Households in Italy own a mix of appliances: some with round Schuko plugs, some with Italian three-pin plugs in two sizes, some with flat two-pin plugs. They need a portable six-socket power strip on a cord with a 16 A Italian plug, in which every socket takes every one of these plugs. It lies on a floor or desk, or hangs on a wall. One switch turns all six sockets off together and shows when they are on. Use is indoors and dry, with children about. The strip has no fuse and relies on the wall circuit's 16 A breaker.

| Need | Target or limit |
|---|---|
| Volume | 200,000 a year |
| Size without cord | 380 × 60 × 45 mm high at most |
| Mass with cord and plug | 550 g at most |
| Cord | at least 1.2 m |
| Load | 230 V, 16 A rating; 3,500 W at most, all from one socket or shared |
| Temperature rise at 16 A | 45 K at most |
| Live pins | 4 and 4.8 mm at 19 mm spacing; 5 mm at 26 mm; 19 mm long |
| Earth | Italian pin midway, 4 or 5 mm; Schuko side strips; earth connects first |
| Schuko well | CEE 7/3: 17.5 mm deep, about 39 mm across |
| Plug withdrawal | 10 to 50 N |
| One probe in a live hole | must not reach a live part |
| Clearance between poles, and to earth or loose metal | at least 3 mm |
| Push on a socket face | 50 N |
| Pull on the cord | 60 N |
| Plastics | flame class V-0; those backing live parts pass the 125 °C ball-pressure test |
| Wall fixing | 3 mm screws, heads up to 6 mm |
| Opening | not with household screwdrivers |

# The design

Heights are measured from the underside, and x runs along the strip from the middle of the socket row.

## What six mixed sockets demand

The worst electrical case is 16 A through one socket at the far end of the strip. The mechanical cases are a 50 N push on a socket face and a 60 N pull on the cord. The plugs fix the pin positions: 9.5 or 13 mm either side of the earth pin.

## Fitting the row into 380 × 60 × 45

**1. One row of six at 44 mm pitch.** Two rows of three would need about 88 mm of width against the 60 allowed. One row takes 264 mm, and the switch and cord entry follow it. The case is 327 × 53 × 38 mm, and a hanging lug and the cord's sleeve make it 339.5 mm long.

**2. Wells 10 mm deep.** The plug seats at 28 mm, so its pins end at 9 mm, with the spring contacts standing around them. A 17.5 mm well on this stack makes the strip 45.5 mm high, 0.5 mm over the limit. Recovering that height means shorter, more highly stressed contacts. The low case falls short of CEE 7/3. When the pin tips reach the top of the live jaws at 17.1 mm, the plug's face is at 36.1 mm, 1.9 mm below the rim. The wells must become 17.5 mm deep, as near 39 mm across as Italian plugs allow, with more than 0.5 mm out of the stack, to leave room for moulding tolerance, and the rocker below the rim; contact stress and mass have to be worked out again.

**3. Walls of 2 mm, and 2.2 mm in the base.** The case has about 62,000 mm² of outer skin, so another millimetre would add about 74 g. On an estimated 490 g that breaks the mass limit.

## One contact for two pin spacings

**4. Flat jaws 7.2 mm wide.** Separate contacts for the two spacings would sit 3.5 mm apart, less than one 5 mm pin. A pair of flat leaves from 7.4 to 14.6 mm off centre takes both.

**5. Phosphor bronze, 0.55 mm, with a 1.9 mm gap.**
- Each leaf stands 12.7 mm above its foot, and the foot flexes too. Force = deflection × EI / 1,200 mm³, with EI about 11,500 N·mm².
- A 4 mm pin moves a leaf 1.05 mm: 10 N. A 5 mm pin moves it 1.55 mm: 15 N. With a 2.5 mm gap a 4 mm pin would meet only 7 N, and at friction 0.3 a two-pin plug would come out at 4 × 7 × 0.3 = 8 N, under the 10 N wanted.
- Stress at the foot is 15 × 12.7 / 0.363 = 525 MPa, so the live bars' strip is of a hard temper that yields at 600 MPa or more. Brass would take a set there. The sum takes a pin on the leaf's middle: the twist from 5 mm pins, which bear 2 mm off it, and the loss of grip in the heat must be worked out before release.

**6. One-piece bars instead of wires.** Eighteen wired contacts per strip would mean 3.6 million wire ends a year. Two identical live bars, one turned half round, each carry six grips. A bar's section is about 6 mm². At 16 A over 260 mm it loses about 1.3 W.

## Earth first, by two routes

**7. Centre grips on the earth bar.** Their necks are at 17.5 mm and the live ones at 15.3 mm, 2.2 mm lower. The live jaws' narrow gap meets a pin's round end up to 0.4 mm sooner than a 2.5 mm gap would, so an Italian earth pin connects at least 1.8 mm early. The bar is 0.7 mm phosphor bronze.

**8. A brass U-clip per socket for Schuko.** Its arms rise through the well floor, with their contact points 30 mm apart at rest. It is spot-welded to the earth bar.

## Keeping a single probe out

**9. A balanced shutter.** A plain sliding plate with ramps would open for one probe as readily as for two pins. This one rests on a middle rail. Two pins drive it sideways; one probe tips it up to 7° against a catch. A 5 mm pin needs 5.5 mm of travel, and there are 5.8 mm.

**10. Stop, rail and catch on one carrier.** The shutter runs only 0.4 mm before the catch. Dividing these features between shell and base would add the seam's tolerance to that gap. The carrier also lets the contacts be tried before the case closes.

**11. A push goes straight to the floor.** The insert rests on the carrier, whose earth barriers stand on the base. Each has about 27 mm² of foot: 50 / 27 = 1.9 MPa.

## Cord, switch and case

**12. A clamp holds the cord.** It squeezes the 7.8 mm sheath to 6.6 mm, or 15%, against a rib in the shell. A soft sleeve eases bending at the wall.

**13. A bought, lit, single-pole 16 A rocker** snaps into the shell, backed by two posts of the base.

**14. Eight tri-wing screws from below** close the case against household drivers. A keyhole lug and a ledge with a 3.5 mm hole take the wall screws.

## Making 200,000 a year

- **Upper shell:** injection-moulded PC-ABS V0, parted at the seam; the cord opening runs out to the parting.
- **Base, carrier, inserts:** moulded PC V0, for the ball-pressure test. The carrier is unfilled, because a glass-filled grade shrinks unevenly and would bow its 267 mm deck.
- **Shutters:** moulded PA6 V0, with ramps open along the pull.
- **Clamp, sleeve:** moulded PA6-GF30 V0 and TPE V0; the sleeve parts through its axis.
- **Bars, clips:** progressive-die stampings, one thickness each, with bend radii of at least two thicknesses.
- **Springs:** coiled stainless wire, 0.25 mm, with closed ends.
- **Bought:** switch, screws, link wire, and a 1.4 m cord of 3 × 1.5 mm² with its moulded plug.

## Assembly

1. Weld the six clips to the earth bar, located by its pegs.
2. Snap the live bars under the carrier.
3. Fit springs and shutters from above, snap on the inserts and try the shutters.
4. Push the earth set in from below.
5. Snap the switch into the shell, lower the shell over the contacts and drive two carrier screws.
6. Thread the sleeve on the cord, solder the cores and links, and screw down the clamp.
7. Fit the base and drive eight case screws.
8. Test earth continuity, wiring and insulation.

## Check against the brief

| Target | Verdict |
|---|---|
| Volume | Not shown: the processes suit it, but mould cavities, cycle times and assembly stations have to be worked out |
| Size | Met: 339.5 × 53 × 38.4 mm, the height at the raised rocker; to be checked again with the deeper wells, which bring it close to 45 mm, and the longer tail |
| Mass | To be tested; estimate 490 g, to which the deeper wells, longer tail and two-pole switch will add |
| Cord | Met: 1.4 m |
| 16 A load, 45 K rise | To be tested; the toe of each live grip narrows to 2.3 mm² |
| Pin sizes and spacings | Met: 5.5 mm holes at both spacings |
| Earth first | Italian: met, at least 1.8 mm. Schuko: to be tested with gauge plugs, estimate 1.6 mm |
| Schuko well | **Missed:** 10 mm deep, 42.2 × 40.2 mm at the rim |
| Withdrawal | To be tested, as the friction is a guess: at 0.3, 25 N for a 16 A plug and 4 × 10 × 0.3 = 12 N for a two-pin plug with 4 mm pins, which would fall short at a friction below 0.25 and then need a narrower jaw gap, with the stress worked out anew; the Schuko plug, which its earth clips also grip, has still to be worked out |
| One probe | To be tested; the catch engages from about 4° of tilt |
| Clearance | Not shown: 3.3 mm at the closest as drawn, live flange to screw head, but play of 0.1 mm at the bar's studs and 0.2 mm at the carrier's screw holes can bring it to just under 3 mm; the screws must be moved outward by enough to cover this and the moulding tolerances |
| 50 N push | To be tested; 1.9 MPa if the barriers seat on the base |
| 60 N pull | To be tested |
| Plastics | To be tested: the strip's own mouldings are V-0 grades, the TPE sleeve among them; ball pressure is untried, and the makers of the switch and plug must state their flame classes |
| Wall fixing | Met: 6.6 mm keyhole, 3.5 mm slot |
| Opening | Met: tri-wing screws |

Other trade-offs:
- The switch breaks one core and the plug is reversible, so "off" may leave the sockets' other pole live: the need for one switch that turns them all off is missed in part. A lit two-pole 16 A rocker must replace it, with a new panel opening, posts and wiring. Such rockers are usually about 22 mm wide, so the tail must grow too, within the 380 mm.
- The one-piece live bar uses only about 38% of its strip.
- The sleeve's groove is wider than the wall, so the sleeve can shift a little. The clamp carries the pull.
- Thin PC walls make the carrier demanding to fill.

## Live when off, and wells too shallow

The model that follows has neither the deeper wells nor the two-pole rocker with its longer tail. Both hold up its release.

design.py (build123d, millimetres) builds the pieces and their assembly, and ends with product, the parts list, where each made piece names the folder of its shop programs. Its other words: bodies: what moves as one, the first standing still; joins: how the copies of a body hold; joints: a tree, each at 0 in the pose drawn; stops: copies that meet at the end of a range; springs: their two ends; cables: drawn only; order: each copy with the way it comes from, and how far; show: about six seconds of the product at work; yearly: how many are made in a year; spec: the ratings, loads, sizes and flows of such a product. Part 1 of 2:

FILE: design.py
"""Six-socket Italian and Schuko power strip with a lit rocker switch, 250 V 16 A."""
import math

from build123d import *


# Case: rows of (z, nose x, tail x, half width), from the seam outward
WALL, BASE_WALL, RIB, BASE_RIB, DRAFT, RIB_DRAFT, PLAY = 2, 2.2, 1.3, 1.5, 1, 0.5, 0.2
SEAM, TOP, NOSE, TAIL, HALF = 10, 38, -149, 178, 26.5
NOSE_R, TAIL_R = 12, 15
SHELL_ROWS = [(SEAM, NOSE, TAIL, HALF), (22, -147.8, 177.2, 25.9), (31, -144, 174.8, 25.2), (36, -138.3, 170.5, 23.9), (TOP, -133, 166, 22)]
BASE_ROWS = [(SEAM, NOSE, TAIL, HALF), (6.5, -148.3, 177.3, 25.8), (3.5, -146.7, 175.7, 24.2), (1.3, -144.5, 173.5, 22), (0, -142, 171, 19.5)]
SKIRT, LIP_H = 1, 1.2  # stepped lip at the seam
SCOOP_X, SCOOP_R, FIXING_X, FIXING_D = -147, 8.5, -145.5, 3.5
LEDGE_RIB_Y = 3  # ribs under the fixing ledge
LUG_L, LUG_W, LUG_T = 12.5, 20, 2.6  # hanging lug
KEYHOLE_X, KEYHOLE_D, KEYHOLE_RUN = TAIL + 3.8, 6.6, 4.5  # it goes over the head of a 3 mm wall screw
FLOOR_RIB_Y, FLOOR_RIB_H = 8.2, 3.5
BARB, BARB_LAND, BARB_LEAD = 0.5, 0.4, 1.8  # snap hooks
DISH_Z, DISH_RUN = 35, 6  # switch recess, between two arcs of (centre x, radius)
DISH_FRONT, DISH_BACK = (85, 55.5), (120, 38)

COUNT, PITCH = 6, 44
SOCKETS = [PITCH * (i - (COUNT - 1) / 2) for i in range(COUNT)]
FLOOR, WELL_L, WELL_W, WELL_ARC, WELL_CORNER, WELL_DRAFT, WELL_WALL = 28, 42.2, 40.2, 28, 5, 2, 1.7
GROOVE_W, GROOVE_DEEP = 5, 0.7
SLOT_W, SLOT_Y, SLOT_L = 4.2, 17.3, 5
SPAN_10A, SPAN_16A, PIN_D, PIN_L, PIN_HOLE = 19, 26, 5, 19, 5.5
POLE_X = (SPAN_10A + SPAN_16A) / 4
FACE_L, FACE_W, WAIST = 33.8, 7.6, 4.8

# Shutter: two ramps on a frame round the earth pin's tube, balanced on one rail
BOX_WALL, CELL_WALL, BOX_TOP, LID_L, LID_T = 1.2, 1.4, FLOOR - WELL_WALL, PITCH - 0.5, 1.1
LID_Z = BOX_TOP - LID_T
SHUTTER_L, SHUTTER_FRONT, SHUTTER_BACK, SHUTTER_H, SHUTTER_TRAVEL, SHUTTER_PLAY = 36, -3, 7.2, 5.3, 5.8, 0.5
RAMP, RAMP_LAND, CORING_X, CORING_L, END_EASE = 45, 0.5, 12.1, 9.2, (4, 0.6)
TIP_ROOM, TIP_DROP = 2, 2.2  # over and under the shutter's ends: it tips 7 degrees, and meets a catch from 4
SHUTTER_Z = BOX_TOP - TIP_ROOM - SHUTTER_H
FRAME_W, FRAME_WINDOW, ARCH_W, ARCH_H, PEG_SIZE = 13, 9, 12.3, 2.4, (2.6, 1.8, 1.8)
RAIL_W, RAIL_PLAY, RAIL_DEEP, CATCH_GAP, CATCH_SIZE = 1.2, 0.15, 0.7, 0.4, (2.6, 2, 1)
TUBE_W, TUBE_BORE, CHEEK_L = 7.8, 5.7, 1.2
SPRING_D, SPRING_WIRE, SPRING_L, SPRING_FREE, SPRING_COILS = 4, 0.25, 8.4, 11.4, 5
SPRING_Y, SPRING_Z = -TUBE_W / 2 - SPRING_L, SHUTTER_Z + ARCH_H + PEG_SIZE[2] / 2
FRAME_FRONT, BOX_BACK, BOX_END = SPRING_Y - BOX_WALL, SHUTTER_BACK + SHUTTER_TRAVEL, SHUTTER_L / 2 + SHUTTER_PLAY
LEG_X, LEG_Y, LEG_W, LEG_WINDOW = BOX_END + CELL_WALL + PLAY, 2.5, 4, 2.6  # the insert's hooks

# Carrier
DECK, CARRIER_L, CARRIER_W, RIM_H, EAR_W = 1.5, 267, 28.8, 2, 7
DECK_TOP = SHUTTER_Z - TIP_DROP
DECK_Z = DECK_TOP - DECK
JAW_WINDOW, JAW_TOP = (9.1, 9.2), 17.4
BARRIER_SIZE, BARRIER_ROOM, LEAF_TOP = (11.6, TUBE_W), (9.2, 5.6), 19.7
KEEPER_X, KEEPER_W = 16.6, 6
STOP_X, STOP_W, STOP_LEAD = 3.1, 1.8, 1.2
STUD_XS, BAR_HOOK_W, BAR_HOOK_T, HOOK_WINDOW = (-2 * PITCH, 0, 2 * PITCH), 3.6, 1.3, (4, 1.8)  # hooks and studs for the live bars
STUD_Y, STUD_D, STUD_H, STUD_SLOT = 9.4, 1.6, 2, 0.6

# Contacts: middle lines (y, z) of the bent strips
STRIP, BEND_R, WIRE_HOLE, LEAD_HOLE = 0.55, 1.1, 2, 1.2
GRIP_X, GRIP_W, GRIP_Z = 11, 7.2, BASE_WALL + 0.1 + STRIP / 2
GRIP_LINE = [(0, GRIP_Z), (3.75, GRIP_Z), (1.12, 15.7), (2.27, 16.95)]  # two like jaws 1.9 apart: 10 N on a 4 mm pin, 15 N on a 5 mm one
LINK_W, LINK_Y, LINK_GAP, TOE_W = 5, 6, 0.7, 4.2
LINK_X = GRIP_X + GRIP_W / 2 + LINK_GAP + LINK_W / 2
BAR_L, BAR_INNER, BAR_Y, BAR_Z, FLANGE_Y = 2 * (SOCKETS[-1] + LINK_X) + LINK_W, 7.7, 9, DECK_Z - STRIP / 2, 12.7
BAR_WIRE_X, BAR_LEAD_X, BAR_WIRE_Z = BAR_L / 2 - 3, BAR_L / 2 - 8, 11.2
FLANGE_Z, BAR_HOOK_Y = 8.5, FLANGE_Y + (STRIP + PLAY) / 2
BAR_LINE = [(BAR_INNER, BAR_Z), (FLANGE_Y, BAR_Z), (FLANGE_Y, FLANGE_Z)]
LINK_LINE = [(BAR_Y, BAR_Z), (LINK_Y, BAR_Z), (LINK_Y, GRIP_Z), (-TOE_W / 2, GRIP_Z)]
CLIP_T, CLIP_R, CLIP_W, CLIP_Y, TIP_W, SHOULDER_Z, SHOULDER_H = 1, 2, 8, 18, 3.4, 20, 3
CLIP_PRELOAD = 2.5  # degrees that each arm is bent further in than it sits
CLIP_Z, CLIP_TOP = BASE_WALL + CLIP_T / 2, BASE_WALL + CLIP_T
CLIP_LINE = [(0, CLIP_Z), (CLIP_Y, CLIP_Z), (CLIP_Y, 26.5), (15.3, 32.5), (17, 37.7)]
BEAD_L, BEAD_W, BEAD_H, BEAD_BACK = 1.9, 1.3, 0.3, 2.05
EARTH_T, EARTH_R, EARTH_Y, EARTH_W, EARTH_WIRE_X, EARTH_TAB_W = 0.7, 1.4, 12.1, 4.2, 138, 5
EARTH_FROM, EARTH_TO, EARTH_INNER = SOCKETS[0] - CLIP_W / 2, EARTH_WIRE_X + EARTH_TAB_W / 2, EARTH_Y - EARTH_W / 2
LEAF_W, LEAF_Z, LEAF_NECK, PAD_Y = 5, CLIP_TOP + EARTH_T / 2, 3.6, 3.5
LEAF_LINE = [(0, LEAF_Z), (4, LEAF_Z), (1.58, 18.05), (2.75, 19.35)]  # as (x, z): 2.7 apart, and met at least 1.8 before the live jaws
EARTH_TAB_LINE, EARTH_TAB_R, EARTH_WIRE_Z = [(EARTH_Y, LEAF_Z), (7, LEAF_Z), (7, 11)], 2.2, 8.6
DOWEL_Y, DOWEL_D, DOWEL_H, DOWEL_HOLE = 7.5, 2, 0.4, 2.1  # half-sheared pegs that locate the clips

# Screws ST2.9 and their bosses
SCREW_D, SCREW_L, HEAD_D, HEAD_H = 2.9, 13, 5.5, 2.4
PILOT, CLEAR, BOSS_D, POCKET_D = 2.3, 3.3, 5.8, 6
SCREW_Y = 19
DECK_SCREWS = [(k * PITCH, side * SCREW_Y) for k in (-3, -1, 1) for side in (-1, 1)]  # case screws that pass through the carrier
TAIL_SCREWS = [(160, side * SCREW_Y) for side in (-1, 1)]
SCREWS = DECK_SCREWS + TAIL_SCREWS
CARRIER_SCREWS = [(-2 * PITCH, -SCREW_Y), (3 * PITCH, SCREW_Y)]
HEAD_Z = DECK_Z - WALL

# Switch
SWITCH_X, SWITCH_L, SWITCH_W, SWITCH_FLANGE, SWITCH_DEEP = 148.6, 22.2, 9.6, 1.3, 13
ROCKER_L, ROCKER_W, ROCKER_TILT, PIVOT_Z, PIVOT_D = 20.4, 8, 9, 0.2, 1.6
TABS, TAB_L, TAB_W, TAB_T = (-7, 0, 7), 7, 4.8, 0.8
HOOK_W, POST_Y, POST_SIZE, POST_WALL = 5, 9, (11.6, 6.6), 1.8
PANEL_Z = DISH_Z - WALL
TAB_Z = PANEL_Z - SWITCH_DEEP - TAB_L * 0.6

# Cord entry
CORD_D, CORE_D, LEAD_D, CORD_Z, SQUEEZE = 7.8, 2.8, 1.6, 20, 0.6  # cord H05VV-F 3G1.5
SLEEVE_D, SLEEVE_L, COLLAR_D, COLLAR_L = 12.4, 12.5, 17.5, 1.6
NECK_D, NECK_L, GATE_W, SLEEVE_BORE, SLEEVE_TAPER = 11.2, 3.6, 14, 8.2, 0.2
CLAMP_X, CLAMP_SPAN, CLAMP_W, CLAMP_T, TEETH_SPAN, BITE = 166, 16, 7.5, 4, 4.5, 0.5
CLAMP_Z = CORD_Z - CORD_D / 2 + SQUEEZE - CLAMP_T
CLAMP_SCREWS = [(CLAMP_X, side * CLAMP_SPAN / 2) for side in (-1, 1)]

# Plug CEI 23-50 S17: rows of (distance from its face, left x, right x, thickness)
PLUG_ROWS = [(0, -20.5, 20.5, 13), (8, -20, 20.2, 13), (15, -19, 18.5, 13), (21, -18, 15.5, 12.6), (26, -16.5, 11, 11), (29, -14, 6, 7), (30.2, -11, 1, 2.5)]
PLUG_CORD_Y, RELIEF_FROM, RELIEF_TO, RELIEF_D, RELIEF_SLOTS = 23.5, -10, -32, 11.6, (-18.5, -23, -27.5)
RELIEF_LIP_D, RELIEF_LIP_L = 12.6, 2.5
THUMB_AT, THUMB_SIZE, RIDGES, PLUG_HOLES = (0, 12.5), (8, 10), (6, 8.7, 11.4, 14.1, 16.8), [(-6.5, 25), (-14, 18.5)]
SLIT_Y, SLIT_SIZE = 4.6, (1.7, 4.4)
PIN_SLEEVE_L = 10
PIN_NECK_D, PIN_ROOT = 3.8, 8
PLUG_AT = Location((171, -102, 13.35), (34, -8, 0))

# The cord as it is bundled, its tightest bends about 3 diameters in radius, and its twist tie
CORD_PATH = [(201, -4, 18), (211, -15.5, 13.5), (212.5, -30.5, 9), (205.5, -44.5, 7.5), (190.5, -57, 12), (169, -66, 13), (145, -64, 9),
             (116, -61, 5.5), (77, -58, 4), (40, -55, 4), (9, -49, 4), (-29.5, -38, 6.5), (-55.5, -30.5, 4.5), (-73.5, -29, 4), (-87.5, -34.5, 8),
             (-95.5, -46, 13.5), (-95.5, -60, 18.5), (-87.5, -72, 22.5), (-73, -78.5, 25.5), (-49, -79.5, 23.5), (-18, -71, 15), (10, -65, 8),
             (39, -63, 5), (77, -70, 4), (102, -77, 4.5), (142, -85, 5), (166, -86.5, 5), (180.5, -80, 4.5), (189, -67, 4), (189, -52, 4),
             (180.5, -39, 4), (166, -32, 5), (145, -32, 6), (119, -38, 8), (85, -50, 10), (64, -58, 11.5), (35, -59, 12), (-6, -47, 14),
             (-25, -42, 17), (-48, -42, 22), (-70, -50, 27), (-93, -62, 28), (-105, -73.5, 24), (-108.5, -88, 19.5), (-103, -102, 16),
             (-90.5, -111, 14.5), (-74, -112, 14), (-46, -104, 12), (-17, -91, 10), (13, -76, 10), (43, -68, 12), (67, -69, 12.5), (95, -74, 16)]
TIE_D = 1.3
TIE_PATH = [(16, -77, 15.5), (25, -71, 17), (33, -67, 17), (45, -65.5, 16.5), (49, -64, 17.5), (53, -65.5, 16), (56, -62, 16), (58, -55.5, 14.5),
            (58, -52, 5), (56, -57, 0.7), (54, -67, 0.7), (52, -72, 7), (52, -71.5, 15), (53, -65.5, 17.5), (50, -63.5, 16), (47, -66, 18), (44, -64.5, 16.5)]

UP = (Align.CENTER, Align.CENTER, Align.MIN)
DOWN = (Align.CENTER, Align.CENTER, Align.MAX)
BEHIND = (Align.CENTER, Align.MIN, Align.MIN)


def level(z):
    return Plane.XY.offset(z)


def at_sockets(z=0):
    return Locations(*[(x, 0, z) for x in SOCKETS])


def slope(angle):
    return math.tan(math.radians(angle))


def case_plan(nose, tail, half, inset):
    with BuildSketch() as plan:
        with Locations(((nose + tail) / 2, 0)):
            Rectangle(tail - nose - 2 * inset, 2 * (half - inset))
        fillet(plan.vertices().group_by(Axis.X)[0], NOSE_R - inset)
        fillet(plan.vertices().group_by(Axis.X)[-1], TAIL_R - inset)
    return plan.sketch


def case_form(rows, inset=0):
    """The smooth body of one half of the case, or what lies inset under its skin."""
    depth = abs(rows[-1][0] - SEAM)
    with BuildPart() as form:
        for z, *sizes in rows:
            part = (z - SEAM) / depth  # the wall turns from upright to level
            with BuildSketch(level(z - inset * part)):
                add(case_plan(*sizes, inset * (1 - abs(part) ** 3 / 2)))
        loft()
    return form.part


def seam_plan(inset):
    """The outline at the seam, round the scoop in the nose."""
    with BuildSketch() as plan:
        add(case_plan(NOSE, TAIL, HALF, inset))
        with Locations((SCOOP_X, 0)):
            Circle(SCOOP_R + inset, mode=Mode.SUBTRACT)
    return plan.sketch


def scoop(to_z, grow=0):
    """The finger-wide hollow in the nose, opening from the seam toward to_z."""
    radius, height = SCOOP_R + grow, abs(to_z - SEAM)
    with BuildPart() as hollow:
        with Locations(Location((SCOOP_X, 0, SEAM), (0 if to_z > SEAM else 180, 0, 180))):
            Cone(radius, radius + height * slope(DRAFT), height, align=UP)
    return hollow.part


def well(grow=0, floor=FLOOR):
    """One barrel-shaped socket well."""
    with BuildPart() as hollow:
        with BuildSketch() as plan:
            Rectangle(WELL_L + 2 * grow, 2 * WELL_W)
            for side in (-1, 1):
                with Locations((0, side * (WELL_ARC - WELL_W / 2))):
                    Circle(WELL_ARC + grow, mode=Mode.INTERSECT)
            fillet(plan.vertices(), WELL_CORNER + grow)
        extrude(amount=TOP - floor, taper=WELL_DRAFT)
        fillet(hollow.edges().group_by(Axis.Z)[-1], 0.8 + grow / 2)
    return Location((0, 0, TOP), (180, 0, 0)) * hollow.part


def switch_dish(grow=0):
    """The recess across the top in which the switch sits."""
    low, high = DISH_Z - grow, TOP + 1
    with BuildPart() as dish:
        for (x, radius), way, mode in ((DISH_BACK, 1, Mode.ADD), (DISH_FRONT, -1, Mode.SUBTRACT)):
            foot = x + radius + way * grow / 2
            with BuildSketch(Plane.XZ):
                with BuildLine():
                    bank = TangentArc((foot - way * 2, low), (foot + way * (DISH_RUN + grow / 2), high), tangent=(way, 0))
                    Polyline(bank @ 1, (x, high), (x, low), bank @ 0)
                make_face()
            revolve(axis=Axis((x, 0, 0), (0, 0, 1)), mode=mode)
    return dish.part


def cord_gate(play=0):
    """The opening in the tail, seen along the cord; with play, the base's tongue that fills its foot."""
    with BuildSketch() as gate:
        with Locations((0, SEAM)):
            Trapezoid(GATE_W - 2 * play, CORD_Z - SEAM - play, 90 - 2 * DRAFT, align=(Align.CENTER, Align.MIN))
        with Locations((0, CORD_Z)):
            Circle(NECK_D / 2, mode=Mode.SUBTRACT if play else Mode.ADD)
    return gate.sketch


def boss(height):
    """A cored screw boss that widens upward from its mouth."""
    flare = height * slope(RIB_DRAFT)
    with BuildPart() as post:
        Cone(BOSS_D / 2, BOSS_D / 2 + flare, height, align=UP)
        Cone(PILOT / 2, PILOT / 2 - flare, height, align=UP, mode=Mode.SUBTRACT)
    return post.part


def hook(width, thick, length, barb=BARB):
    """A snap hook that hangs from z = 0 beyond y = 0; its barb points to -y."""
    lean, end = length * slope(RIB_DRAFT), length + BARB_LEAD
    with BuildPart() as arm:
        with BuildSketch(), Locations((0, thick)):
            Rectangle(width, 2 * thick + barb, align=(Align.CENTER, Align.MAX))
        extrude(amount=-end, taper=RIB_DRAFT)
        with BuildSketch(Plane.YZ):
            Polygon((0, 0), (-lean, -length), (-barb, -length), (-barb, -length - BARB_LAND), (PLAY, -end), (2 * thick, -end), (2 * thick, 0), align=None)
        extrude(amount=width, both=True, mode=Mode.INTERSECT)
    return arm.part


def make_upper_shell():
    saddle_z, clamp_top = CORD_Z + CORD_D / 2 - SQUEEZE, CLAMP_Z + CLAMP_T
    with BuildPart() as room:
        add(case_form(SHELL_ROWS, WALL))
        add(scoop(TOP, WALL), mode=Mode.SUBTRACT)
        add(switch_dish(WALL), mode=Mode.SUBTRACT)
        with at_sockets():
            add(well(WELL_WALL, BOX_TOP), mode=Mode.SUBTRACT)
        with BuildSketch(level(saddle_z)):  # saddle that the cord is clamped against, and stays that lead its pull to the wall
            with Locations((CLAMP_X, 0)):
                Rectangle(RIB, CLAMP_SPAN - BOSS_D + 2)
            with Locations(*[(x + BOSS_D / 2 - 1, y) for x, y in CLAMP_SCREWS]):
                Rectangle(TAIL - CLAMP_X, RIB - 0.2, align=(Align.MIN, Align.CENTER))
        extrude(amount=TOP - saddle_z, taper=-RIB_DRAFT, mode=Mode.SUBTRACT)
        for places, mouth in ((DECK_SCREWS + CARRIER_SCREWS, DECK_TOP), (TAIL_SCREWS, DECK_Z), (CLAMP_SCREWS, clamp_top)):
            with Locations(*[(x, y, mouth) for x, y in places]):
                add(boss(TOP - mouth), mode=Mode.SUBTRACT)
    with BuildPart() as shell:
        add(case_form(SHELL_ROWS))
        with at_sockets():
            add(well(), mode=Mode.SUBTRACT)
        fillet(shell.faces().sort_by(Axis.Z)[-1].inner_wires().edges(), 0.5)
        add(scoop(TOP), mode=Mode.SUBTRACT)
        add(switch_dish(), mode=Mode.SUBTRACT)
        add(room.part, mode=Mode.SUBTRACT)
        with BuildSketch(level(SEAM)):  # rebate for the base's lip
            add(seam_plan(SKIRT))
        extrude(amount=LIP_H + PLAY, mode=Mode.SUBTRACT)
        with BuildSketch(level(TOP)):  # grooves behind the earth clips
            with at_sockets():
                Rectangle(GROOVE_W, WELL_W + 2 * GROOVE_DEEP)
        extrude(amount=FLOOR - TOP, taper=WELL_DRAFT, mode=Mode.SUBTRACT)
        with BuildSketch(level(FLOOR)):  # openings for the inserts and the clips
            with at_sockets():
                SlotOverall(FACE_L + 2 * PLAY, FACE_W + 2 * PLAY)
                with Locations((0, -SLOT_Y), (0, SLOT_Y)):
                    Rectangle(SLOT_W, SLOT_L)
        extrude(amount=BOX_TOP - FLOOR, mode=Mode.SUBTRACT)
        with Locations((SWITCH_X, 0, PANEL_Z)):
            Box(SWITCH_W + 2 * PLAY, SWITCH_L + 2 * PLAY, WALL, align=UP, mode=Mode.SUBTRACT)
            with PolarLocations(SWITCH_L / 2 + PLAY, 2, start_angle=90):  # hooks that hold the switch against the panel
                add(hook(HOOK_W, BASE_RIB, SWITCH_DEEP), rotation=(0, 0, -90))
        with BuildSketch(Plane.YZ.offset(TAIL)):
            add(cord_gate())
        extrude(amount=-2 * WALL, mode=Mode.SUBTRACT)
    return shell.part

def make_base():
    tower_d = POCKET_D + 2 * RIB
    with BuildPart() as base:
        add(case_form(BASE_ROWS))
        with BuildSketch(level(SEAM)):  # block that carries the hanging lug
            with Locations((TAIL, 0)):
                RectangleRounded(2 * LUG_L, LUG_W, 1)
        extrude(amount=-SEAM, taper=DRAFT)
        with BuildSketch(Plane.XZ):
            Polygon((TAIL, SEAM), (TAIL + 0.2, LUG_T), (TAIL + LUG_L, LUG_T), (TAIL + LUG_L, SEAM), align=None)
        extrude(amount=LUG_W, both=True, mode=Mode.SUBTRACT)
        with BuildSketch(level(SEAM)):
            add(seam_plan(SKIRT + PLAY))
        extrude(amount=LIP_H)
        with BuildPart(mode=Mode.SUBTRACT):  # the room inside
            add(case_form(BASE_ROWS, BASE_WALL))
            add(scoop(0, BASE_WALL), mode=Mode.SUBTRACT)
            with BuildSketch(level(SEAM)):
                add(seam_plan(BASE_WALL))
            extrude(amount=LIP_H)
            with BuildSketch(level(SEAM)):
                with Locations((TAIL - LUG_L, 0)):
                    Rectangle(2 * (LUG_L - BASE_WALL), LUG_W - 2 * BASE_WALL)
            extrude(amount=BASE_WALL - SEAM, taper=DRAFT)
        with BuildSketch(level(SEAM)):  # ledge for a fixing screw, in the scoop and hollow below
            add(case_plan(NOSE, TAIL, HALF, 0))
            with Locations((SCOOP_X, 0)):
                Circle(SCOOP_R - PLAY, mode=Mode.INTERSECT)
        extrude(amount=WALL)
        with BuildPart(mode=Mode.SUBTRACT):
            add([Location((0, 0, -WALL)) * scoop(0), scoop(0, -WALL)])
            with BuildSketch(level(SEAM)), Locations((SCOOP_X, 0)), GridLocations(0, 2 * LEDGE_RIB_Y, 1, 2):
                Rectangle(3 * SCOOP_R, BASE_RIB)
            extrude(amount=-SEAM - WALL, taper=RIB_DRAFT, mode=Mode.SUBTRACT)
        with Locations((FIXING_X, 0, SEAM + WALL)):
            Cylinder(FIXING_D / 2, LUG_T, align=DOWN, mode=Mode.SUBTRACT)
        with BuildSketch(), Locations((KEYHOLE_X, 0)):
            Circle(KEYHOLE_D / 2)
            with Locations((KEYHOLE_RUN / 2, 0)):
                SlotCenterToCenter(KEYHOLE_RUN, FIXING_D)
        extrude(amount=LUG_T, mode=Mode.SUBTRACT)
        with BuildPart():  # tongue under the cord sleeve
            with BuildSketch(Plane.YZ.offset(TAIL)):
                add(cord_gate(PLAY))
            extrude(amount=-WALL)
            with BuildSketch(Plane.XZ):
                Polygon((TAIL - WALL, SEAM), (TAIL, SEAM), (TAIL - 0.7, CORD_Z), (TAIL - WALL + 0.2, CORD_Z), align=None)
            extrude(amount=GATE_W, both=True, mode=Mode.INTERSECT)
        with BuildSketch(level(BASE_WALL)):  # low ribs that part the poles from each other and from the earth bar
            with Locations(*[(x + PITCH / 2, 0) for x in SOCKETS[:-1]]):
                Rectangle(BASE_RIB, 2 * FLOOR_RIB_Y)
            with GridLocations(0, 2 * FLOOR_RIB_Y, 1, 2):
                Rectangle(BAR_L, BASE_RIB)
            with at_sockets():
                Rectangle(BARRIER_SIZE[0], WELL_W, mode=Mode.SUBTRACT)
        extrude(amount=FLOOR_RIB_H, taper=RIB_DRAFT)
        with BuildSketch(level(BASE_WALL)), Locations((SWITCH_X, POST_Y)):  # U-shaped posts that back the switch, round its hooks
            Rectangle(*POST_SIZE, align=(Align.CENTER, Align.MIN))
            Rectangle(POST_SIZE[0] - 2 * POST_WALL, POST_SIZE[1] - POST_WALL, align=(Align.CENTER, Align.MIN), mode=Mode.SUBTRACT)
        posts = extrude(amount=PANEL_Z - SWITCH_DEEP - PLAY - BASE_WALL, taper=RIB_DRAFT)
        mirror(posts, Plane.XZ)
        with Locations(*[(x, y, DECK_Z) for x, y in SCREWS]):  # screw towers
            Cone(tower_d / 2 + 0.2, tower_d / 2, DECK_Z - BASE_WALL, align=DOWN)
            Cylinder(CLEAR / 2, WALL, align=DOWN, mode=Mode.SUBTRACT)
        with Locations(*SCREWS):
            Cone(POCKET_D / 2 + 0.2, POCKET_D / 2, HEAD_Z, align=UP, mode=Mode.SUBTRACT)
    return base.part


def box_plan(grow):
    """The room in which a shutter slides: its ramps, and its frame in front of them."""
    with BuildSketch() as plan:
        for half, front in ((BOX_END, SHUTTER_FRONT), (FRAME_W / 2 + SHUTTER_PLAY + RAIL_PLAY, FRAME_FRONT - PLAY)):
            with Locations((0, front - grow)):
                Rectangle(2 * (half + grow), BOX_BACK - front + 2 * grow, align=(Align.CENTER, Align.MIN))
    return plan.sketch


def make_socket_insert():
    """The socket's face, and the lid of its shutter's box."""
    window = BOX_END - FRAME_WINDOW / 2 - BOX_WALL
    with BuildPart() as insert:
        with BuildSketch(level(LID_Z)):
            add(box_plan(BOX_WALL))
            with Locations((0, SHUTTER_FRONT - BOX_WALL)):
                Rectangle(LID_L, BOX_BACK - SHUTTER_FRONT + 2 * BOX_WALL, align=(Align.CENTER, Align.MIN))
            with GridLocations(2 * BOX_END - window, 0, 2, 1):  # windows into which the shutter's ends rise
                Rectangle(window, BOX_BACK, align=(Align.CENTER, Align.MIN), mode=Mode.SUBTRACT)
            with Locations((0, LEG_Y)), GridLocations(2 * LEG_X - LEG_WINDOW, 0, 2, 1):  # the barbs are moulded through these
                Rectangle(LEG_WINDOW, LEG_W + 2 * PLAY, mode=Mode.SUBTRACT)
        extrude(amount=LID_T)
        with BuildSketch(level(LID_Z)):  # rib that keeps shutter and spring down
            Rectangle(RAIL_W, 2 * (BOX_BACK - SHUTTER_PLAY))
            Rectangle(RAIL_W, TUBE_W + 2 * SHUTTER_PLAY, mode=Mode.SUBTRACT)
        extrude(amount=SHUTTER_Z + SHUTTER_H + 1.5 * PLAY - LID_Z)
        with Locations((0, LEG_Y, LID_Z)), PolarLocations(LEG_X, 2):  # hooks that catch under the carrier's deck
            add(hook(LEG_W, BOX_WALL, LID_Z - DECK_Z, BARB + PLAY), rotation=(0, 0, -90))
        with BuildSketch(level(BOX_TOP)):
            SlotOverall(FACE_L, FACE_W)
        extrude(amount=FLOOR - BOX_TOP)
        with BuildSketch(level(LID_Z)):
            with Locations(*[(side * span / 2, 0) for span in (SPAN_10A, SPAN_16A) for side in (-1, 1)], (0, 0)):
                Circle(PIN_HOLE / 2)
            with Locations((-POLE_X, 0), (POLE_X, 0)):
                Rectangle((SPAN_16A - SPAN_10A) / 2, WAIST)
        extrude(amount=FLOOR - LID_Z, taper=RIB_DRAFT, mode=Mode.SUBTRACT)
    return insert.part


def make_shutter():
    """Two pins drive the ramps aside; one alone tips it on its rail, against a catch."""
    crest = SHUTTER_FRONT + (SHUTTER_H - RAMP_LAND) / slope(RAMP)
    end, (ease_l, ease_h), window_l = SHUTTER_L / 2, END_EASE, TUBE_W / 2 + PLAY - SPRING_Y
    with BuildPart() as shutter:
        with BuildSketch(), Locations((0, SHUTTER_FRONT)):
            Rectangle(SHUTTER_L, SHUTTER_BACK - SHUTTER_FRONT, align=(Align.CENTER, Align.MIN))
        extrude(amount=SHUTTER_H, taper=RIB_DRAFT)
        with BuildSketch(Plane.YZ):
            Polygon((SHUTTER_FRONT, RAMP_LAND), (crest, SHUTTER_H), (SHUTTER_FRONT, SHUTTER_H), align=None)
        extrude(amount=SHUTTER_L, both=True, mode=Mode.SUBTRACT)
        with BuildSketch(Plane.XZ):  # the ends are eased, to rise under the well's floor
            Polygon((end - ease_l, SHUTTER_H), (end, SHUTTER_H - ease_h), (end, SHUTTER_H), align=None)
            mirror(about=Plane.YZ)
        extrude(amount=SHUTTER_L, both=True, mode=Mode.SUBTRACT)
        with BuildSketch(), Locations((0, FRAME_FRONT)):  # frame
            Rectangle(FRAME_W, SHUTTER_BACK - FRAME_FRONT, align=(Align.CENTER, Align.MIN))
        extrude(amount=SHUTTER_H, taper=RIB_DRAFT)
        with Locations((0, SPRING_Y)):  # its sides arch over the earth barrier, and its window clears the tube
            Box(ARCH_W, window_l, ARCH_H, align=BEHIND, mode=Mode.SUBTRACT)
            Box(SHUTTER_L, SHUTTER_FRONT - SPRING_Y, ARCH_H, align=BEHIND, mode=Mode.SUBTRACT)
        with Locations((0, SPRING_Y, ARCH_H)):
            Box(FRAME_WINDOW, window_l, SHUTTER_H, align=BEHIND, mode=Mode.SUBTRACT)
            Box(*PEG_SIZE, align=BEHIND)  # pilot for the spring
        Box(RAIL_W + 2 * RAIL_PLAY, SHUTTER_L, RAIL_DEEP, align=UP, mode=Mode.SUBTRACT)
        with BuildPart(mode=Mode.SUBTRACT):  # cored out under the ramps
            with BuildSketch(), Locations((0, SHUTTER_FRONT)), GridLocations(2 * CORING_X, 0, 2, 1):
                Rectangle(CORING_L, SHUTTER_BACK - SHUTTER_FRONT - BASE_RIB, align=(Align.CENTER, Align.MIN))
            extrude(amount=SHUTTER_H - BASE_RIB, taper=RIB_DRAFT)
            with BuildSketch(Plane.YZ):
                foot = SHUTTER_FRONT + BASE_RIB
                Polygon((SHUTTER_FRONT, 0), (foot, 0), (foot + SHUTTER_H / slope(RAMP), SHUTTER_H), (SHUTTER_FRONT, SHUTTER_H), align=None)
            extrude(amount=SHUTTER_L, both=True, mode=Mode.SUBTRACT)
    return shutter.part


def make_shutter_spring():
    with BuildPart() as spring:
        Cylinder(SPRING_D / 2, SPRING_L, align=UP)
        Cylinder(SPRING_D / 2 - SPRING_WIRE, SPRING_L, align=UP, mode=Mode.SUBTRACT)
    return spring.part


def jaw_windows():
    """The openings in which the two live grips of a socket spread."""
    with BuildPart() as windows, Locations((-POLE_X, 0, DECK_Z), (POLE_X, 0, DECK_Z)):
        Box(*JAW_WINDOW, JAW_TOP - DECK_Z, align=UP)
    return windows.part


def socket_cell():
    """One socket's share of the carrier: the shutter's box on the deck, the earth barrier through it and the keepers under it."""
    with BuildPart() as cell:
        with BuildSketch(level(DECK_Z)):
            Rectangle(PITCH, CARRIER_W)
            add(box_plan(CELL_WALL))
            with Locations((0, LEG_Y)), GridLocations(PITCH, 0, 2, 1):  # slots for the inserts' hooks
                Rectangle(PITCH - 2 * (LEG_X - PLAY), LEG_W + 2 * PLAY, mode=Mode.SUBTRACT)
        extrude(amount=DECK)
        with BuildSketch(level(DECK_TOP)):  # the box: its front wall is the shutter's stop
            add(box_plan(CELL_WALL))
            add(box_plan(0), mode=Mode.SUBTRACT)
        extrude(amount=LID_Z - DECK_TOP, taper=RIB_DRAFT)
        with Locations((0, FRAME_FRONT - SHUTTER_PLAY, DECK_TOP)):  # rail
            Box(RAIL_W, BOX_BACK - FRAME_FRONT + 2 * SHUTTER_PLAY, TIP_DROP + RAIL_DEEP, align=BEHIND)
        with Locations((0, SHUTTER_BACK + CATCH_GAP, DECK_TOP)), GridLocations(2 * (BOX_END + PLAY) - CATCH_SIZE[0], 0, 2, 1):  # catches
            Box(*CATCH_SIZE, align=BEHIND)
        with BuildSketch(level(DECK_TOP)):  # tube that walls the earth pin off, with a seat for the spring
            Rectangle(TUBE_W, TUBE_W)
            with Locations((0, -TUBE_W / 2)):
                Rectangle(SPRING_D + 2 * (PLAY + BOX_WALL), CHEEK_L, align=(Align.CENTER, Align.MAX))
                Rectangle(SPRING_D + 2 * PLAY, CHEEK_L, align=(Align.CENTER, Align.MAX), mode=Mode.SUBTRACT)
        extrude(amount=LID_Z - DECK_TOP, taper=RIB_DRAFT)
        with BuildSketch(level(DECK_TOP)):  # hood over the earth leaves
            Rectangle(*BARRIER_SIZE)
        extrude(amount=LEAF_TOP + 1 - DECK_TOP, taper=RIB_DRAFT)
        with BuildSketch(level(DECK_Z)):  # barrier round them; it stands on the base and takes a plug's push
            Rectangle(*[size + 5 * PLAY for size in BARRIER_SIZE])
        extrude(amount=BASE_WALL - DECK_Z, taper=RIB_DRAFT)
        with BuildSketch(level(LEAF_TOP)):
            Rectangle(*BARRIER_ROOM)
        extrude(amount=BASE_WALL - LEAF_TOP, taper=-RIB_DRAFT, mode=Mode.SUBTRACT)
        with Locations((0, 0, LEAF_TOP)):
            Cone(TUBE_BORE / 2, TUBE_BORE / 2 + 0.05, LID_Z - LEAF_TOP, align=UP, mode=Mode.SUBTRACT)
        with Locations((0, 0, CLIP_TOP + EARTH_T + PLAY)):  # its notches keep the earth set down
            Box(CLIP_W + 2 * PLAY, CARRIER_W, WALL, align=DOWN, mode=Mode.SUBTRACT)
        with BuildSketch(level(DECK_Z)), GridLocations(2 * KEEPER_X, 0, 2, 1):  # keepers hold the live grips down when a plug is drawn
            Rectangle(BASE_RIB, KEEPER_W)
        extrude(amount=GRIP_Z + STRIP / 2 + 0.1 - DECK_Z, taper=RIB_DRAFT)
        add(jaw_windows(), mode=Mode.SUBTRACT)
        with BuildSketch(Plane.YZ.offset(-STOP_X), Plane.YZ.offset(STOP_X)):  # stops that the clip's arms press on
            edge, arm, low = CARRIER_W / 2, CLIP_Y - CLIP_T / 2, DECK_Z - RIM_H
            Polygon((edge, low), (arm - STOP_LEAD, low), (arm, DECK_Z), (arm, DECK_TOP), (edge, DECK_TOP), align=None)
            mirror(about=Plane.YZ)
        extrude(amount=STOP_W / 2, both=True)
    return cell.part


def hook_windows():
    """The openings in the deck through which the barbs of the live bars' hooks are moulded."""
    with BuildPart() as windows:
        with BuildSketch(level(DECK_TOP)), Locations(*[(x, 0) for x in STUD_XS]), GridLocations(0, 2 * BAR_HOOK_Y - HOOK_WINDOW[1], 1, 2):
            Rectangle(*HOOK_WINDOW)
        extrude(amount=-DECK)
    return windows.part


def make_contact_carrier():
    ears = DECK_SCREWS + CARRIER_SCREWS
    with BuildPart() as carrier:
        with BuildSketch(level(DECK_Z)):
            RectangleRounded(CARRIER_L, CARRIER_W, 1)
            for x, y in ears:
                with Locations((x, y / 2)):
                    RectangleRounded(EAR_W, SCREW_Y + EAR_W, 2)
            Rectangle(COUNT * PITCH, CARRIER_W, mode=Mode.SUBTRACT)
            with Locations(*ears):
                Circle(CLEAR / 2, mode=Mode.SUBTRACT)
        extrude(amount=DECK)
        with at_sockets():
            add(socket_cell())
        with BuildSketch(level(DECK_Z)):  # rims outside the live bars
            Rectangle(BAR_L, CARRIER_W)
            Rectangle(BAR_L, 2 * (FLANGE_Y + PLAY) + STRIP, mode=Mode.SUBTRACT)
            with Locations(*[(x, 0) for x in STUD_XS]):
                Rectangle(BAR_HOOK_W + 2 * WALL, CARRIER_W, mode=Mode.SUBTRACT)
        extrude(amount=-RIM_H)
        add(hook_windows(), mode=Mode.SUBTRACT)
        with Locations(*[(x, 0, DECK_Z) for x in STUD_XS]):  # studs locate the bars, and hooks catch their flanges
            with GridLocations(0, 2 * STUD_Y, 1, 2):
                Cylinder(STUD_D / 2, STUD_H, align=DOWN)
            with PolarLocations(BAR_HOOK_Y, 2, start_angle=90):
                add(hook(BAR_HOOK_W, BAR_HOOK_T, DECK_Z - FLANGE_Z), rotation=(0, 0, -90))
        with BuildSketch(level(DECK_Z)), Locations((COUNT * PITCH / 2, EARTH_Y)):  # post that keeps the earth bar's tail down
            Rectangle(BASE_RIB, EARTH_W)
        extrude(amount=CLIP_TOP + EARTH_T + PLAY - DECK_Z, taper=RIB_DRAFT)
    return carrier.part


def both_sides(line):
    return [(-y, z) for y, z in line[:0:-1]] + line[1:]


def bent_strip(line, thickness, width, radius=BEND_R):
    with BuildPart() as strip:
        with BuildSketch(Plane.YZ):
            with BuildLine():
                FilletPolyline(*line, radius=radius + thickness / 2)
            trace(line_width=thickness)
        extrude(amount=width / 2, both=True)
    return strip.part


def make_live_bar():
    """Line or neutral: six grips, each wide enough for both pin spacings and hung by its foot, so that both jaws spring."""
    with BuildPart() as bar:
        add(bent_strip(BAR_LINE, STRIP, BAR_L))  # the flange stiffens it and carries half the current
        for x, d in ((-BAR_WIRE_X, WIRE_HOLE), (BAR_WIRE_X, WIRE_HOLE), (BAR_LEAD_X, LEAD_HOLE)):
            with Locations((x, FLANGE_Y, BAR_WIRE_Z)):
                Cylinder(d / 2, STRIP, rotation=(90, 0, 0), mode=Mode.SUBTRACT)
        with BuildSketch(level(DECK_Z)):  # the middle stud fixes it lengthwise
            with Locations((STUD_XS[1], STUD_Y)):
                Circle((STUD_D + PLAY) / 2)
            with Locations(*[(x, STUD_Y) for x in STUD_XS[::2]]):
                SlotCenterToCenter(STUD_SLOT, STUD_D + PLAY)
        extrude(amount=-STRIP, mode=Mode.SUBTRACT)
        with at_sockets():
            with Locations((-LINK_X, 0)):
                add(bent_strip(LINK_LINE, STRIP, LINK_W))
            with Locations((-(LINK_X + GRIP_X) / 2, 0, GRIP_Z)):
                Box(LINK_X - GRIP_X, TOE_W, STRIP)
            with Locations((-GRIP_X, 0)):
                add(bent_strip(both_sides(GRIP_LINE), STRIP, GRIP_W))
    return bar.part


def make_earth_bar():
    """One stamping with its six centre grips, whose leaves spring along the strip."""
    with BuildPart() as bar:
        with BuildSketch(level(CLIP_TOP)):
            with Locations(((EARTH_FROM + EARTH_TO) / 2, EARTH_Y)):
                Rectangle(EARTH_TO - EARTH_FROM, EARTH_W)
            with at_sockets():
                Rectangle(LEAF_NECK, EARTH_Y, align=(Align.CENTER, Align.MIN))
                with Locations((0, PAD_Y)):  # pad that the clip is welded to
                    Rectangle(CLIP_W, EARTH_Y - PAD_Y, align=(Align.CENTER, Align.MIN))
        extrude(amount=EARTH_T)
        with at_sockets():
            add(bent_strip(both_sides(LEAF_LINE), EARTH_T, LEAF_W, EARTH_R), rotation=(0, 0, 90))
            for z, mode in ((CLIP_TOP, Mode.ADD), (CLIP_TOP + EARTH_T, Mode.SUBTRACT)):
                with Locations((0, DOWEL_Y, z)):
                    Cylinder(DOWEL_D / 2, DOWEL_H, align=DOWN, mode=mode)
        with Locations((EARTH_WIRE_X, 0)):  # solder tab
            add(bent_strip(EARTH_TAB_LINE, EARTH_T, EARTH_TAB_W, EARTH_TAB_R))
            with Locations((0, EARTH_TAB_LINE[-1][0], EARTH_WIRE_Z)):
                Cylinder(WIRE_HOLE / 2, EARTH_T, rotation=(90, 0, 0), mode=Mode.SUBTRACT)
    return bar.part


def make_earth_clip():
    knee, tip = [Vector(0, *point) for point in CLIP_LINE[-2:]]
    way = (tip - knee).normalized()
    lead_in = Plane(tip - way * BEAD_BACK, x_dir=way, z_dir=(0, -way.Z, way.Y))
    with BuildPart() as clip:
        add(bent_strip(both_sides(CLIP_LINE), CLIP_T, CLIP_W, CLIP_R))
        with Locations((0, 0, CLIP_Z)), GridLocations(0, 2 * DOWEL_Y, 1, 2):
            Cylinder(DOWEL_HOLE / 2, CLIP_T, mode=Mode.SUBTRACT)
        with BuildSketch(Plane.XZ):  # wide arms for force, narrow tips
            Polygon((CLIP_W / 2, SHOULDER_Z), (CLIP_W / 2, TOP), (TIP_W / 2, TOP), (TIP_W / 2, SHOULDER_Z + SHOULDER_H), align=None)
            mirror(about=Plane.YZ)
        extrude(amount=HALF, both=True, mode=Mode.SUBTRACT)
        for face, mode in ((CLIP_T / 2, Mode.ADD), (-CLIP_T / 2, Mode.SUBTRACT)):  # a bead stiffens each tip
            with BuildSketch(lead_in.offset(face)):
                SlotOverall(BEAD_L + 2 * BEAD_H, BEAD_W + 2 * BEAD_H)
            bead = extrude(amount=BEAD_H, taper=45, mode=Mode.PRIVATE)
            add([bead, mirror(bead, Plane.XZ, mode=Mode.PRIVATE)], mode=mode)
    return clip.part

def make_cord_sleeve():
    """Along x from the outside of the wall, whose opening its neck fills."""
    bore, neck, back = SLEEVE_BORE / 2, NECK_D / 2, -NECK_L - WALL
    with BuildPart() as sleeve:
        with BuildSketch() as section:
            Polygon((back, bore + SLEEVE_TAPER), (SLEEVE_L, bore), (SLEEVE_L, SLEEVE_D / 2), (6, SLEEVE_D / 2), (COLLAR_L, COLLAR_D / 2), (0, COLLAR_D / 2), (0, neck),
                    (-NECK_L, neck), (-NECK_L, neck + 1.2), (back, neck + 1.2), align=None)
            fillet(section.vertices().group_by(Axis.X)[-1].sort_by(Axis.Y)[-1], 1.2)
        revolve(axis=Axis.X)
    return sleeve.part


def make_cord_clamp():
    with BuildPart() as clamp:
        with BuildSketch():
            SlotCenterToCenter(CLAMP_SPAN, CLAMP_W, rotation=90)
            with GridLocations(0, CLAMP_SPAN, 1, 2):
                Circle(CLEAR / 2, mode=Mode.SUBTRACT)
        extrude(amount=CLAMP_T, taper=DRAFT)
        with Locations((0, 0, CLAMP_T)), GridLocations(TEETH_SPAN, 0, 2, 1):  # teeth on either side of the saddle
            Box(RIB, CORD_D + 1, BITE, align=UP)
    return clamp.part


def make_screw(wings):
    """A cross recess has four wings; the case screws have three, which no household driver turns."""
    with BuildPart() as screw:
        Cylinder(HEAD_D / 2, HEAD_H, align=UP)
        fillet(screw.edges().group_by(Axis.Z)[-1], 1)
        Cylinder(SCREW_D / 2, SCREW_L - PILOT, align=DOWN)
        with Locations((0, 0, -SCREW_L)):
            Cone(0.3, SCREW_D / 2, PILOT, align=UP)
        with Locations((0, 0, HEAD_H)), PolarLocations(0.75, wings):
            Box(1.5, 0.7, 1.4, align=DOWN, mode=Mode.SUBTRACT)
    return screw.part


def make_switch_housing():
    """Mounted from behind: its shoulders bear on the panel at z = 0."""
    with BuildPart() as housing:
        Box(SWITCH_W + 2 * SWITCH_FLANGE, SWITCH_L, SWITCH_DEEP, align=DOWN)
        Box(SWITCH_W, SWITCH_L, WALL - PLAY, align=UP)
        with Locations((0, 0, -4)):
            Box(ROCKER_W + 0.4, ROCKER_L + 0.6, SWITCH_DEEP, align=UP, mode=Mode.SUBTRACT)
        with Locations((0, 0, PIVOT_Z)):
            Cylinder(PIVOT_D / 2 + 0.05, SWITCH_W - 0.3, rotation=(0, 90, 0), mode=Mode.SUBTRACT)
        with Locations(*[(0, y, -SWITCH_DEEP) for y in TABS]):
            Box(TAB_W, TAB_T, TAB_L, align=DOWN)
        with Locations((0, 0, TAB_Z - PANEL_Z)):
            Cylinder(WIRE_HOLE / 2, SWITCH_L, rotation=(90, 0, 0), mode=Mode.SUBTRACT)
    return housing.part


def make_switch_rocker():
    """About its pivot, lying level."""
    half, hollow = ROCKER_L / 2, 2.2
    end = hollow + half * slope(ROCKER_TILT)
    with BuildPart() as rocker:
        with BuildSketch(Plane.YZ):
            with BuildLine():
                FilletPolyline((-half, end), (0, hollow), (half, end), radius=20)
                Polyline((half, end), (half, -2), (-half, -2), (-half, end))
            make_face()
            Circle(half, mode=Mode.INTERSECT)
        extrude(amount=ROCKER_W / 2, both=True)
        Cylinder(PIVOT_D / 2, SWITCH_W - 0.4, rotation=(0, 90, 0))
    return rocker.part


def make_plug_body():
    """Its face lies at y = 0, and the cord leaves toward -x."""
    face_z = PLUG_ROWS[0][3] / 2
    with BuildPart() as body:
        for y, left, right, thick in PLUG_ROWS:
            with BuildSketch(Plane.XZ.offset(-y)), Locations(((left + right) / 2, 0)):
                RectangleRounded(right - left, thick, thick * 0.45)
        loft()
        with BuildSketch(Plane.YZ.offset(RELIEF_TO)), Locations((PLUG_CORD_Y, 0)):
            Circle(RELIEF_D / 2)
        extrude(amount=RELIEF_FROM - RELIEF_TO)
        with Locations(Location((RELIEF_TO, PLUG_CORD_Y, 0), (0, 90, 0))):  # it flares at its mouth
            Cone(RELIEF_LIP_D / 2, RELIEF_D / 2, RELIEF_LIP_L, align=UP)
        with Locations(*[(x, PLUG_CORD_Y + side * SLIT_Y) for x in RELIEF_SLOTS for side in (-1, 1)]):
            Box(*SLIT_SIZE, RELIEF_D, mode=Mode.SUBTRACT)
        with BuildSketch(Plane.YZ.offset(RELIEF_TO)), Locations((PLUG_CORD_Y, 0)):
            Circle(CORD_D / 2)
        extrude(amount=RELIEF_FROM - RELIEF_TO - 5)
        with BuildSketch(level(face_z + 1), level(-face_z + 0.7)):  # thumb hollows, with ridges left standing
            with Locations(THUMB_AT):
                Ellipse(*THUMB_SIZE)
            for y in RIDGES:
                with BuildLine(mode=Mode.PRIVATE):
                    ridge = ThreePointArc((-5, y), (0, y + 0.8), (5, y))
                SlotArc(ridge, 1.2, mode=Mode.SUBTRACT)
        extrude(amount=-1.7, mode=Mode.SUBTRACT)
        with Locations(*[(x, y, side * face_z) for x, y in PLUG_HOLES for side in (-1, 1)]):
            Cylinder(0.8, 6, mode=Mode.SUBTRACT)
        with BuildSketch(Plane.XZ), GridLocations(SPAN_16A / 2, 0, 3, 1):
            Circle(PIN_NECK_D / 2)
        extrude(amount=-PIN_ROOT, mode=Mode.SUBTRACT)
    return body.part


def make_plug_pin(neck):
    """Along -z from the plug's face; a live pin has a neck for its sleeve."""
    with BuildPart() as pin:
        with Locations((0, 0, -neck)):
            Cylinder(PIN_D / 2, PIN_L - neck, align=DOWN)
            fillet(pin.edges().group_by(Axis.Z)[0], 2.2)
            Cylinder(PIN_NECK_D / 2, neck + PIN_ROOT, align=UP)
    return pin.part


def make_pin_sleeve():
    with BuildPart() as sleeve:
        Cylinder(PIN_D / 2, PIN_SLEEVE_L, align=DOWN)
        Cylinder(PIN_NECK_D / 2, PIN_SLEEVE_L, align=DOWN, mode=Mode.SUBTRACT)
    return sleeve.part


def cable(d, finish, points, start=None, end=None, held=False):
    """A cable through points, leaving and arriving along the given directions; held keeps it straight up to the second point."""
    points = [Vector(p) for p in points]
    ways = [b - a for a, b in zip(points[:1] + points, points[1:] + points[-1:])]
    ways[0], ways[-1] = Vector(start or ways[0]), Vector(end or ways[-1])
    if held:
        ways[1] = ways[0]
    return {"d": d, "finish": finish, "through": [["case", list(p), list(w.normalized())] for p, w in zip(points, ways)]}


PIVOT = (SWITCH_X, 0, PANEL_Z + PIVOT_Z)

if __name__ == "__main__":
    insert, shutter, spring, clip, live_bar = make_socket_insert(), make_shutter(), make_shutter_spring(), make_earth_clip(), make_live_bar()
    screw, case_screw, live_pin, pin_sleeve = make_screw(4), make_screw(3), make_plug_pin(PIN_SLEEVE_L), make_pin_sleeve()
    pin_places = [PLUG_AT * Location((side * SPAN_16A / 2, 0, 0), (-90, 0, 0)) for side in (-1, 0, 1)]
    assembly = Compound(children=[
        Location() * make_upper_shell(),  # Upper shell-1
        Location() * make_base(),  # Base-1
        *[Location((x, 0, 0)) * insert for x in SOCKETS],  # Socket insert
        *[Location((x, 0, SHUTTER_Z)) * shutter for x in SOCKETS],  # Shutter
        *[Location((x, SPRING_Y, SPRING_Z), (-90, 0, 0)) * spring for x in SOCKETS],  # Shutter spring
        Location() * make_contact_carrier(),  # Contact carrier-1
        *[Location((0, 0, 0), (0, 0, turn)) * live_bar for turn in (0, 180)],  # Live bar
        Location() * make_earth_bar(),  # Earth bar-1
        *[Location((x, 0, 0)) * clip for x in SOCKETS],  # Earth clip
        Location((SWITCH_X, 0, PANEL_Z)) * make_switch_housing(),  # Switch housing-1
        Location(PIVOT, (ROCKER_TILT, 0, 0)) * make_switch_rocker(),  # Switch rocker-1
        Location((TAIL, 0, CORD_Z)) * make_cord_sleeve(),  # Cord sleeve-1
        Location((CLAMP_X, 0, CLAMP_Z)) * make_cord_clamp(),  # Cord clamp-1
        *[Location((x, y, CLAMP_Z), (180, 0, 0)) * screw for x, y in CLAMP_SCREWS],  # Clamp screw
        *[Location((x, y, DECK_Z), (180, 0, 0)) * screw for x, y in CARRIER_SCREWS],  # Carrier screw
        *[Location((x, y, HEAD_Z), (180, 0, 0)) * case_screw for x, y in SCREWS],  # Case screw
        PLUG_AT * make_plug_body(),  # Plug body-1
        *[place * live_pin for place in pin_places[::2]],  # Plug live pin
        pin_places[1] * make_plug_pin(0),  # Plug earth pin-1
        *[place * pin_sleeve for place in pin_places[::2]],  # Plug pin sleeve
    ])


def copies(name, count=COUNT):
    return [f"{name}-{i + 1}" for i in range(count)]


def made(folder, material, finish, **more):
    return {"folder": folder, "material": material, "finish": finish, **more}


def put(*names, side=-1):
    """From the underside, or with side 1 from the face."""
    return {"put": list(names), "from": [0, 0, side], "travel": 45}


SWITCH = "lit rocker switch 23 x 10, rear mounting, 1-pole, 16 A, 230 V"
PLUG = "Italian mains plug CEI 23-50 S17, 16 A 250 V, moulded on 1.4 m cord H05VV-F 3 x 1.5 mm2, 7.8 mm across"
WHITE = "#f4f1ec plastic"
SHEATH_END = CLAMP_X - 5
PLUG_ENTRY, PLUG_OUT = [(PLUG_AT * Pos(x, PLUG_CORD_Y, 0)).position for x in (RELIEF_TO, RELIEF_TO - 1)]
LINE_IN, LINE_OUT, LAMP = [(SWITCH_X, y, TAB_Z) for y in TABS]
LINE_BAR, NEUTRAL_BAR, LAMP_RETURN = [(x, side * FLANGE_Y, BAR_WIRE_Z) for x, side in ((BAR_WIRE_X, -1), (BAR_WIRE_X, 1), (BAR_LEAD_X, 1))]
EARTH_TAB = (EARTH_WIRE_X, EARTH_TAB_LINE[-1][0], EARTH_WIRE_Z)

product = {
    "name": "Six-socket power strip with rocker switch and Italian plug",
    "yearly": 200000,
    "pieces": {
        "Upper shell": made("upper_shell", "PC-ABS V0", WHITE),
        "Base": made("base", "PC V0", WHITE),  # it backs the contacts, so it must bear the 125 C ball-pressure test
        "Socket insert": made("socket_insert", "PC V0", "#2f62c4 plastic"),
        "Shutter": made("shutter", "PA6 V0", "#14224e plastic"),
        "Shutter spring": made("shutter_spring", "stainless steel 304", "stainless steel"),
        "Contact carrier": made("contact_carrier", "PC V0", "dark grey plastic"),  # unfilled, so that the long deck stays flat
        "Live bar": made("live_bar", "phosphor bronze CuSn6, yield 600 MPa", "bronze"),  # a 5 mm pin stresses its grips to 525 MPa
        "Earth bar": made("earth_bar", "phosphor bronze", "bronze"),
        "Earth clip": made("earth_clip", "brass C260", "brass"),
        "Cord sleeve": made("cord_sleeve", "TPE V0", WHITE),
        "Cord clamp": made("cord_clamp", "PA6-GF30 V0", WHITE),
        "Case screw": {"bought": "tri-wing pan-head tapping screw ST2.9 x 13", "material": "steel", "finish": "zinc steel", "grams": 1,
                       "threads": [{"male": True, "d": SCREW_D, "pitch": -1.1, "from": [0, 0, 0], "to": [0, 0, -SCREW_L]}]},
        "Carrier screw": {"bought": "TAPPING 2.9x13"},
        "Clamp screw": {"bought": "TAPPING 2.9x13"},
        "Switch housing": {"bought": SWITCH, "material": "pa66", "finish": "black plastic", "grams": 4},
        "Switch rocker": {"bought": SWITCH, "material": "pc", "finish": "#d0181c plastic", "grams": 1},
        "Plug body": {"bought": PLUG, "material": "pvc", "finish": WHITE, "grams": 18},  # the cord adds about 140 g
        "Plug live pin": {"bought": PLUG, "material": "brass, nickel plated", "finish": "nickel", "grams": 3},
        "Plug earth pin": {"bought": PLUG, "material": "brass, nickel plated", "finish": "nickel", "grams": 4},
        "Plug pin sleeve": {"bought": PLUG, "material": "pa66", "finish": "#2f62c4 plastic", "grams": 0.1},
    },
    "bodies": {"case": ["Upper shell-1"], "rocker": ["Switch rocker-1"], **{f"shutter {i + 1}": [name] for i, name in enumerate(copies("Shutter"))}},
    "joins": [  # spot welds; the cores and links are soldered into the holes where their cables end
        *[[clip, "Earth bar-1", "weld"] for clip in copies("Earth clip")],
        *[[piece, "Contact carrier-1", "snap"] for piece in copies("Live bar", 2) + copies("Socket insert")],
        ["Switch housing-1", "Upper shell-1", "snap"],
    ],
    "joints": [  # a shutter also tips 7 degrees on its rail, and grips and clips spring aside for a plug
        {"name": "switch", "type": "hinge", "on": "case", "moves": "rocker", "at": PIVOT, "axis": [-1, 0, 0], "range": [0, 2 * ROCKER_TILT]},
        *[{"name": f"shutter {i + 1}", "type": "slide", "on": "case", "moves": f"shutter {i + 1}", "at": [x, 0, SPRING_Z], "axis": [0, 1, 0],
           "range": [0, SHUTTER_TRAVEL]} for i, x in enumerate(SOCKETS)],
    ],
    "stops": [{"joint": f"shutter {i + 1}", "at": end, "between": [f"Shutter-{i + 1}", "Contact carrier-1"]}
              for i in range(COUNT) for end in (0, SHUTTER_TRAVEL)],
    "springs": [{"copy": f"Shutter spring-{i + 1}", "from": [f"shutter {i + 1}", [x, SPRING_Y, SPRING_Z]],
                 "to": ["case", [x, SPRING_Y + SPRING_L, SPRING_Z]]} for i, x in enumerate(SOCKETS)],
